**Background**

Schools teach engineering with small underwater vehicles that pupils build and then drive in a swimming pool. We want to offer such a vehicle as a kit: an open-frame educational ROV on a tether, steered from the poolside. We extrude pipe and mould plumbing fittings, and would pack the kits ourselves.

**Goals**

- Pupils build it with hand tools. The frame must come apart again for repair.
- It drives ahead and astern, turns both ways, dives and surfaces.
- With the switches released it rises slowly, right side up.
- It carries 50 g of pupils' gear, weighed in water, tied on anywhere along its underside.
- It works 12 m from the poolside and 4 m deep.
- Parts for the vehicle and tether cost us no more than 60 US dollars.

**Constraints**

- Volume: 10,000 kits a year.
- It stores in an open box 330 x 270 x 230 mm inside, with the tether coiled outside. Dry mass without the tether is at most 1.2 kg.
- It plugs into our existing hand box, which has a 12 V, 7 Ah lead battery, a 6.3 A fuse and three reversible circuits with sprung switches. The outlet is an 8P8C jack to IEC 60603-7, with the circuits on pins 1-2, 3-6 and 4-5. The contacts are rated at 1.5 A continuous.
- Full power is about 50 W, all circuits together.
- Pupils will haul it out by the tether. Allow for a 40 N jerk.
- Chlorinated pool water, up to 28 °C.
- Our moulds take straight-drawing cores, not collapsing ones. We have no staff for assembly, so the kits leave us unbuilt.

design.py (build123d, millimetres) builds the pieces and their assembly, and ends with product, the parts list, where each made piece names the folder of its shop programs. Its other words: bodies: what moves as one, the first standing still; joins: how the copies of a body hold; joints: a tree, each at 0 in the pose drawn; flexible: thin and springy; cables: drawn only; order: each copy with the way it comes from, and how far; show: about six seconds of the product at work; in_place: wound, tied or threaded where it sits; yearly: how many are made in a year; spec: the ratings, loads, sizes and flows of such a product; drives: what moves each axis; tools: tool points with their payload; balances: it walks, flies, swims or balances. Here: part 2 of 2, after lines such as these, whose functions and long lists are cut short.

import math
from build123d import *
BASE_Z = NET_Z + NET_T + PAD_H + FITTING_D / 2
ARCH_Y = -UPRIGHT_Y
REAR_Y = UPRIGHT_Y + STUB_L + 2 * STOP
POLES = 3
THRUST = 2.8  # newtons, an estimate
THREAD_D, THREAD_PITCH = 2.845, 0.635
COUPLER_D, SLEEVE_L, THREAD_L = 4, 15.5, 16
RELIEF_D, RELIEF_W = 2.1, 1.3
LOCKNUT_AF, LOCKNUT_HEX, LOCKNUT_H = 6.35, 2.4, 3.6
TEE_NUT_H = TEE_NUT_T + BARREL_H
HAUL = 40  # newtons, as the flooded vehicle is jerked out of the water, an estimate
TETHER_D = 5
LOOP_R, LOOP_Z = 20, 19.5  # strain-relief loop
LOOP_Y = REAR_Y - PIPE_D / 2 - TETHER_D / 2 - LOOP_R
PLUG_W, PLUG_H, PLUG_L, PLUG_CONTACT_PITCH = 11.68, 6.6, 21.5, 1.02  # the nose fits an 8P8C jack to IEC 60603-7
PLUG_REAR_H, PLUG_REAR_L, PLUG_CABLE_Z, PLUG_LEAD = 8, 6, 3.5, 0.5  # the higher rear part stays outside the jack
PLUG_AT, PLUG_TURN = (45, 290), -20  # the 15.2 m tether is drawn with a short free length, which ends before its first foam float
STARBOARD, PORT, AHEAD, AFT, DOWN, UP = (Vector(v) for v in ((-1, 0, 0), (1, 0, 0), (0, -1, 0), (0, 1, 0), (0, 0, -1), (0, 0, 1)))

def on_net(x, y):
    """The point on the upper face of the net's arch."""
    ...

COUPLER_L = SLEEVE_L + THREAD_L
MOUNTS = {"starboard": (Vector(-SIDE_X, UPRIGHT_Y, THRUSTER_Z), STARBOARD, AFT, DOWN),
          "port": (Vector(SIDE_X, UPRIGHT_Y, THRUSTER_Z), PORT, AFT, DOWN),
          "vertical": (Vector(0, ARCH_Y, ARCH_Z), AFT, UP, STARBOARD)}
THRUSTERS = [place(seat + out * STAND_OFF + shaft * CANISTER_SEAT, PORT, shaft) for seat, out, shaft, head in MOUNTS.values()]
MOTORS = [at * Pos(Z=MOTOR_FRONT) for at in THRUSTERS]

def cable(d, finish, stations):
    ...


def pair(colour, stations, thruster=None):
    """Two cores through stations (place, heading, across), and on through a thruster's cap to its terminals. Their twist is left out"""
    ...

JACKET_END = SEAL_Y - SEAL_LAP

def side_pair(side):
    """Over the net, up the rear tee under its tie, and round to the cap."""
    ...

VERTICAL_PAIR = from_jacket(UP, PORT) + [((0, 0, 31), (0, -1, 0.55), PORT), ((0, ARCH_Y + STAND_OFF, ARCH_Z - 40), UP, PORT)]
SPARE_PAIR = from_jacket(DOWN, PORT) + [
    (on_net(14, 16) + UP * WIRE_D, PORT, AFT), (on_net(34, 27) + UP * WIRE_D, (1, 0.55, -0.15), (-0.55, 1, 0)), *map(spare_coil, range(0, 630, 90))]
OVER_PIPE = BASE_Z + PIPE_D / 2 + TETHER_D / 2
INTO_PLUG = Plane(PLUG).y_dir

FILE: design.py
TETHER = [
    *((Vector(*PLUG_AT, PLUG_CABLE_Z) + INTO_PLUG * y, -INTO_PLUG) for y in (PLUG_L / 2, -TETHER_D)),
    ((14, 210, TETHER_D), (-0.35, -1, 0.05)), ((0, REAR_Y + 35, 19), (0, -1, 0.45)),
    ((0, REAR_Y + TETHER_D, OVER_PIPE), AHEAD), ((0, REAR_Y - TETHER_D, OVER_PIPE), AHEAD),
    ((0, LOOP_Y, LOOP_Z + TETHER_D), AHEAD), ((LOOP_R, LOOP_Y - LOOP_R, LOOP_Z + TETHER_D), PORT),
    ((2 * LOOP_R, LOOP_Y, LOOP_Z), (0, 1, -0.15)), ((LOOP_R, LOOP_Y + LOOP_R, BASE_Z), STARBOARD),
    ((0, LOOP_Y, LOOP_Z), AHEAD), ((0, JACKET_END, LOOP_Z), AHEAD)]


# ---- Product

def copies(piece, *numbers):
    return [f"{piece}-{n}" for n in numbers]


def of_thruster(n, counts):
    """The copies that belong to thruster n, of pieces that each thruster has so many times."""
    return [f"{piece}-{(n - 1) * count + k + 1}" for piece, count in counts.items() for k in range(count)]


STATOR = {"Motor can": 1, "Motor end cap": 1, "Motor magnet": 2, "Motor magnet clip": 1, "Motor bush": 2, "Motor terminal": 2, "Motor brush": 2}
ROTOR = {"Motor shaft": 1, "Motor core": 1, "Motor coil": POLES, "Motor commutator": 1, "Motor thrust washer": 2}
STACK = {"Coupler": 1, "Tee nut": 1, "Propeller": 1, "Locknut": 1}
NUMBERED = list(enumerate(MOUNTS, 1))
SOCKETS = {
    "Rear pipe-1": ("Elbow-1", "Elbow-2"), "Arch pipe-1": ("Elbow-5", "Elbow-6"),
    **{f"{piece}-{first + n}": (f"{a}-{i + n}", f"{b}-{j + n}") for n in (0, 1) for piece, first, a, i, b, j in (
        ("Stub", 1, "Elbow", 1, "Tee", 1), ("Side rail", 1, "Tee", 1, "Tee", 3), ("Stub", 3, "Tee", 3, "Elbow", 3), ("Arch leg", 1, "Tee", 3, "Elbow", 5),
        ("Rear upright", 1, "Tee", 1, "Elbow", 7), ("Front upright", 1, "Elbow", 3, "Elbow", 9), ("Top rail", 1, "Elbow", 7, "Elbow", 9))}}
NET_TIES = dict(zip(copies("Fitting tie", 1, 2, 3, 4, 5, 6) + copies("Pipe tie", 1, 2, 3, 4),
                    ("Elbow-1", "Tee-1", "Tee-1", "Elbow-3", "Elbow-2", "Elbow-4", "Side rail-1", "Side rail-2", "Rear pipe-1", "Rear pipe-1")))
CABLE_TIES = {"Wire tie-1": "Tee-1", "Wire tie-2": "Tee-2", "Lower tether tie-1": "Rear pipe-1", "Upper tether tie-1": "Rear pipe-1", "Loop tie-1": "Rear pipe-1",
              "Coil tie-1": "Net-1"}
CARRIERS = "Rear upright-1", "Rear upright-2", "Arch pipe-1"


def put(names, way, travel=25):
    return {"put": names, "from": list(way), "travel": travel}


def thruster_steps(n, name):
    seat, out, shaft_way, head = MOUNTS[name]
    return [
        {"group": f"{name} motor", "steps": [
            {"put": of_thruster(n, STATOR | ROTOR)}, put([f"Front sticker-{n}"], shaft_way), put([f"Rear sticker-{n}"], -shaft_way)]},
        {"group": f"{name} stack", "steps": [
            {"put": [f"Coupler-{n}"]}, *(put([f"{piece}-{n}"], shaft_way) for piece in ("Tee nut", "Propeller", "Locknut"))]},
        {"group": f"{name} thruster", "steps": [
            {"put": [f"Canister-{n}"]}, {"put": [f"Front wax-{n}"], "in_place": "poured"},
            put([f"@{name} motor"], -shaft_way, 70),  # through the wax, down onto the ribs
            {"put": [f"Wire knot-{n}"], "in_place": "tied"},  # the pair is threaded through the cap, knotted and soldered on before the motor goes in
            {"put": [f"Rear wax-{n}"], "in_place": "poured"},
            put([f"Cap-{n}"], -shaft_way),
            # The shaft's end is wiped free of wax, roughened with sandpaper and degreased with alcohol, as is the coupler's bore.
            # The stack then goes on with cyanoacrylate, cures overnight, and is tugged as a check.
            put([f"@{name} stack"], shaft_way)]},
        put([f"@{name} thruster"], out, 40), {"put": [f"Thruster tie-{n}"], "in_place": "tied"}]


def hoop_steps(n, name):
    return [{"group": f"{name} top", "steps": [
        {"put": [f"Top rail-{n}"]}, put([f"Float-{n}"], AHEAD, 150), put([f"Elbow-{6 + n}"], AFT), put([f"Elbow-{8 + n}"], AHEAD)]},
        put([f"@{name} top"], UP)]


def pvc(folder):
    return {"folder": folder, "material": "PVC", "finish": "white plastic"}


def motor_part(material, finish, grams):
    return {"bought": "brushed DC motor 27.4 x 31.8, 12 V 0.74 A, 7000 rpm", "material": material, "finish": finish, "grams": grams}


def unc(male, start, end):
    return [{"male": male, "d": THREAD_D, "pitch": THREAD_PITCH, "from": [0, 0, start], "to": [0, 0, end]}]


SMALL_TIE = {"bought": "cable tie 2.5 x 152, nylon, 80 N", "material": "pa66", "finish": "black plastic", "grams": 0.35}
WAX = {"bought": "potting wax (toilet-ring wax)", "material": "wax", "finish": "#d9c27e plastic"}

product = {
    "name": "Underwater ROV",
    "yearly": 10000,
    "pieces": {
        "Rear pipe": pvc("rear_pipe"), "Arch pipe": pvc("arch_pipe"), "Stub": pvc("stub"), "Side rail": pvc("side_rail"), "Arch leg": pvc("arch_leg"),
        "Front upright": pvc("front_upright"), "Rear upright": pvc("rear_upright"), "Top rail": pvc("top_rail"),
        "Elbow": pvc("elbow"), "Tee": pvc("tee"),
        "Float": {"folder": "float", "material": "foam", "finish": "#ee6f9c plastic"},  # closed-cell polyethylene foam, some 7 g each
        "Net": {"bought": "extruded polyethylene diamond netting, 1/4 in mesh, cut from the roll", "material": "HDPE", "finish": "black plastic", "grams": 10, "flexible": True},
        "Fitting tie": SMALL_TIE, "Pipe tie": SMALL_TIE, "Wire tie": SMALL_TIE, "Lower tether tie": SMALL_TIE, "Upper tether tie": SMALL_TIE,
        "Loop tie": SMALL_TIE, "Coil tie": SMALL_TIE,
        "Thruster tie": {"bought": "cable tie 4.8 x 286, nylon, 220 N", "material": "pa66", "finish": "#1238c8 plastic", "grams": 1.4},
        "Canister": {"folder": "canister", "material": "HDPE", "finish": "#e4dcb4 plastic"},
        "Cap": {"folder": "cap", "material": "LDPE", "finish": "#e9e6cc plastic"},
        "Front wax": WAX | {"grams": 5.6}, "Rear wax": WAX | {"grams": 3.9},
        # The stickers are self-adhesive vinyl film
        "Front sticker": {"folder": "front_sticker", "material": "PVC", "finish": "white plastic"},
        "Rear sticker": {"folder": "rear_sticker", "material": "PVC", "finish": "white plastic"},
        "Motor can": motor_part("steel", "zinc steel", 19), "Motor end cap": motor_part("pa66", "white plastic", 1.8),
        "Motor magnet": motor_part("ferrite", "dark grey paint", 6.8), "Motor magnet clip": motor_part("spring steel", "steel", 0.12),
        "Motor bush": motor_part("sintered bronze", "bronze", 0.5), "Motor terminal": motor_part("phosphor bronze", "brass", 0.18),
        "Motor brush": motor_part("carbon", "black paint", 0.08), "Motor shaft": motor_part("stainless steel 420", "steel", 1.6),
        "Motor core": motor_part("electrical steel", "steel", 13.4), "Motor coil": motor_part("copper", "copper", 1.8),
        "Motor commutator": motor_part("copper", "copper", 0.8), "Motor thrust washer": motor_part("acetal", "white plastic", 0.02),
        "Coupler": {"folder": "coupler", "material": "brass C360", "finish": "nickel", "threads": unc(True, SLEEVE_L + RELIEF_W, COUPLER_L)},
        "Tee nut": {"bought": "tee nut 4-40 UNC, two prongs, stainless", "material": "stainless steel 304", "finish": "stainless steel", "grams": 0.5, "threads": unc(False, 0, TEE_NUT_H)},
        "Propeller": {"folder": "propeller", "material": "PA6", "finish": "white plastic"},
        "Locknut": {"bought": "nylon-insert locknut 4-40 UNC, stainless", "material": "stainless steel 304", "finish": "stainless steel", "grams": 0.65, "threads": unc(False, 0, LOCKNUT_H)},
        # The knot is tied in the tether's own wires, and is not bought by itself
        "Wire knot": {"bought": "knot in a wire pair of the Cat 5e tether", "material": "PVC", "finish": "white plastic", "grams": 0.03},
        "Jacket seal": {"bought": "butyl sealing tape 25 x 25, under electrical tape", "material": "butyl rubber", "finish": "black rubber", "grams": 1.6},
        "Tether plug": {"bought": "RJ45 plug 8P8C, 12 V supply from the hand box, 1.5 A a contact", "material": "PC", "finish": "clear", "grams": 1.8},
    },
    "bodies": {"frame": [], **{f"{name} rotor": of_thruster(n, ROTOR | STACK) for n, name in NUMBERED}},
    "joins": [
        *([length, end, "press"] for length, ends in SOCKETS.items() for end in ends),
        *([f"Float-{n}", f"Top rail-{n}", "press"] for n in (1, 2)),
        # Each "tie" is a nylon strap that its ratchet keeps tight
        *([strap, held, "tie"] for strap, held in (NET_TIES | CABLE_TIES).items()),
        *([strap, "Net-1", "tie"] for strap in NET_TIES),
        *(join for n, carrier in enumerate(CARRIERS, 1) for join in (
            [f"Thruster tie-{n}", carrier, "tie"], [f"Thruster tie-{n}", f"Canister-{n}", "tie"], [f"Cap-{n}", f"Canister-{n}", "snap"],
            # The soft wax has no interference: it is squeezed into place, and clings to what it touches
            [f"Front wax-{n}", f"Canister-{n}", "press"], [f"Rear wax-{n}", f"Canister-{n}", "press"],
            [f"Motor can-{n}", f"Front wax-{n}", "press"], [f"Wire knot-{n}", f"Rear wax-{n}", "press"],
            [f"Front sticker-{n}", f"Motor can-{n}", "glue"], [f"Rear sticker-{n}", f"Motor end cap-{n}", "glue"],
            # Cyanoacrylate on the roughened, degreased shaft: 54 mm2, which the peak torque loads with 0.4 MPa
            [f"Coupler-{n}", f"Motor shaft-{n}", "glue"]))],
    "joints": [{"name": f"{name} propeller", "type": "hinge", "on": "frame", "moves": f"{name} rotor", "at": list(at.position), "axis": list(MOUNTS[name][2])}
               for name, at in zip(MOUNTS, MOTORS)],
    # Direct drive; a positive turn drives ahead, or down. The torques are estimates, and the tether's resistance limits the peak.
    #   The winding then loses 6 W. Run without a pause in a 28 C pool it settles near 100 C, under the 130 C of its enamel,
    #   and the can near 41 C, under the 55 C at which the wax softens.
    # In reverse, the locknut keeps the stack from unscrewing.
    "drives": [{"joint": f"{name} propeller", "by": [f"Motor can-{n}", f"Motor shaft-{n}"], "rated": 0.008, "peak": 0.025, "speed": 7000 * 6, "brake": False} for n, name in NUMBERED],
    "tools": [{"on": "Net-1", "at": list(on_net(0, ARCH_Y)), "payload_kg": 0.05}],
    "balances": True,
    # Supply: one rail, 12 V from a 7 Ah lead battery on shore, fused at 6.3 A in the hand box. Box and battery are the controller, left out;
    #   the cables end at the RJ45 plug. Each motor has its own 24 AWG pair (2.6 ohm a loop), soldered to its terminals,
    #   and takes 0.74 A at its rating, 1.4 A in water, and 2.1 A for the moment of a start or a stall.
    #   The plug is rated for 1.5 A on all eight contacts without a pause. Three running motors give it 65% of that heat, and 93% with one fouled.
    # Starboard motor: sprung DPDT centre-off toggle, plug pins 3 and 6, green pair.
    # Port motor: sprung DPDT centre-off toggle, pins 4 and 5, blue pair.
    # Vertical motor: two SPDT push buttons, one on each lead, pins 1 and 2, orange pair.
    # The brown pair, pins 7 and 8, is spare. There is no brake, encoder, sensor or stop button: a switch that is let go cuts its motor.
    "cables": [
        cable(TETHER_D, "white plastic", TETHER),
        *pair("#3f9c5a plastic", side_pair(-1), THRUSTERS[0]),
        *pair("#2f62c8 plastic", side_pair(1), THRUSTERS[1]),
        *pair("#e8802a plastic", VERTICAL_PAIR, THRUSTERS[2]),
        *pair("#6b4426 plastic", SPARE_PAIR)],
    "order": [
        {"put": ["Rear pipe-1"]}, put(["Elbow-1"], STARBOARD), put(["Elbow-2"], PORT),
        *(put(copies(piece, n, n + 1), AHEAD) for piece, n in (("Stub", 1), ("Tee", 1), ("Side rail", 1), ("Tee", 3), ("Stub", 3), ("Elbow", 3))),
        {"group": "arch", "steps": [{"put": ["Arch pipe-1"]}, put(["Elbow-5"], STARBOARD), put(["Elbow-6"], PORT), put(copies("Arch leg", 1, 2), DOWN)]},
        put(["@arch"], UP), put(copies("Rear upright", 1, 2) + copies("Front upright", 1, 2), UP),
        *hoop_steps(1, "starboard"), *hoop_steps(2, "port"),
        put(["Net-1"], DOWN, 45), {"put": list(NET_TIES), "in_place": "tied"},
        *(step for n, name in NUMBERED for step in thruster_steps(n, name)),
        {"put": ["Jacket seal-1"], "in_place": "wound"}, *({"put": [strap], "in_place": "tied"} for strap in CABLE_TIES),
        put(["Tether plug-1"], INTO_PLUG)],  # the tether is sold with its plug on
    "show": [
        {"move": {"vertical propeller": 1080}, "seconds": 1.5, "steady": True},
        {"move": {"starboard propeller": 1080, "port propeller": 1080}, "seconds": 1.5, "steady": True},
        {"move": {"starboard propeller": 2160, "port propeller": 0}, "seconds": 1.5, "steady": True},
        {"move": {"starboard propeller": 1080, "port propeller": -1080, "vertical propeller": 0}, "seconds": 1.5, "steady": True}],
    "spec": {"grams": 1000, "volts": 12, "watts": 50,  # estimates: the dry vehicle without its tether, and all three thrusters in water
             "loads": [{"on": f"Propeller-{n}", "newtons": THRUST, "way": list(-MOUNTS[name][2])} for n, name in NUMBERED]
             + [{"on": "Rear pipe-1", "newtons": HAUL, "way": list(AFT)}]},
}
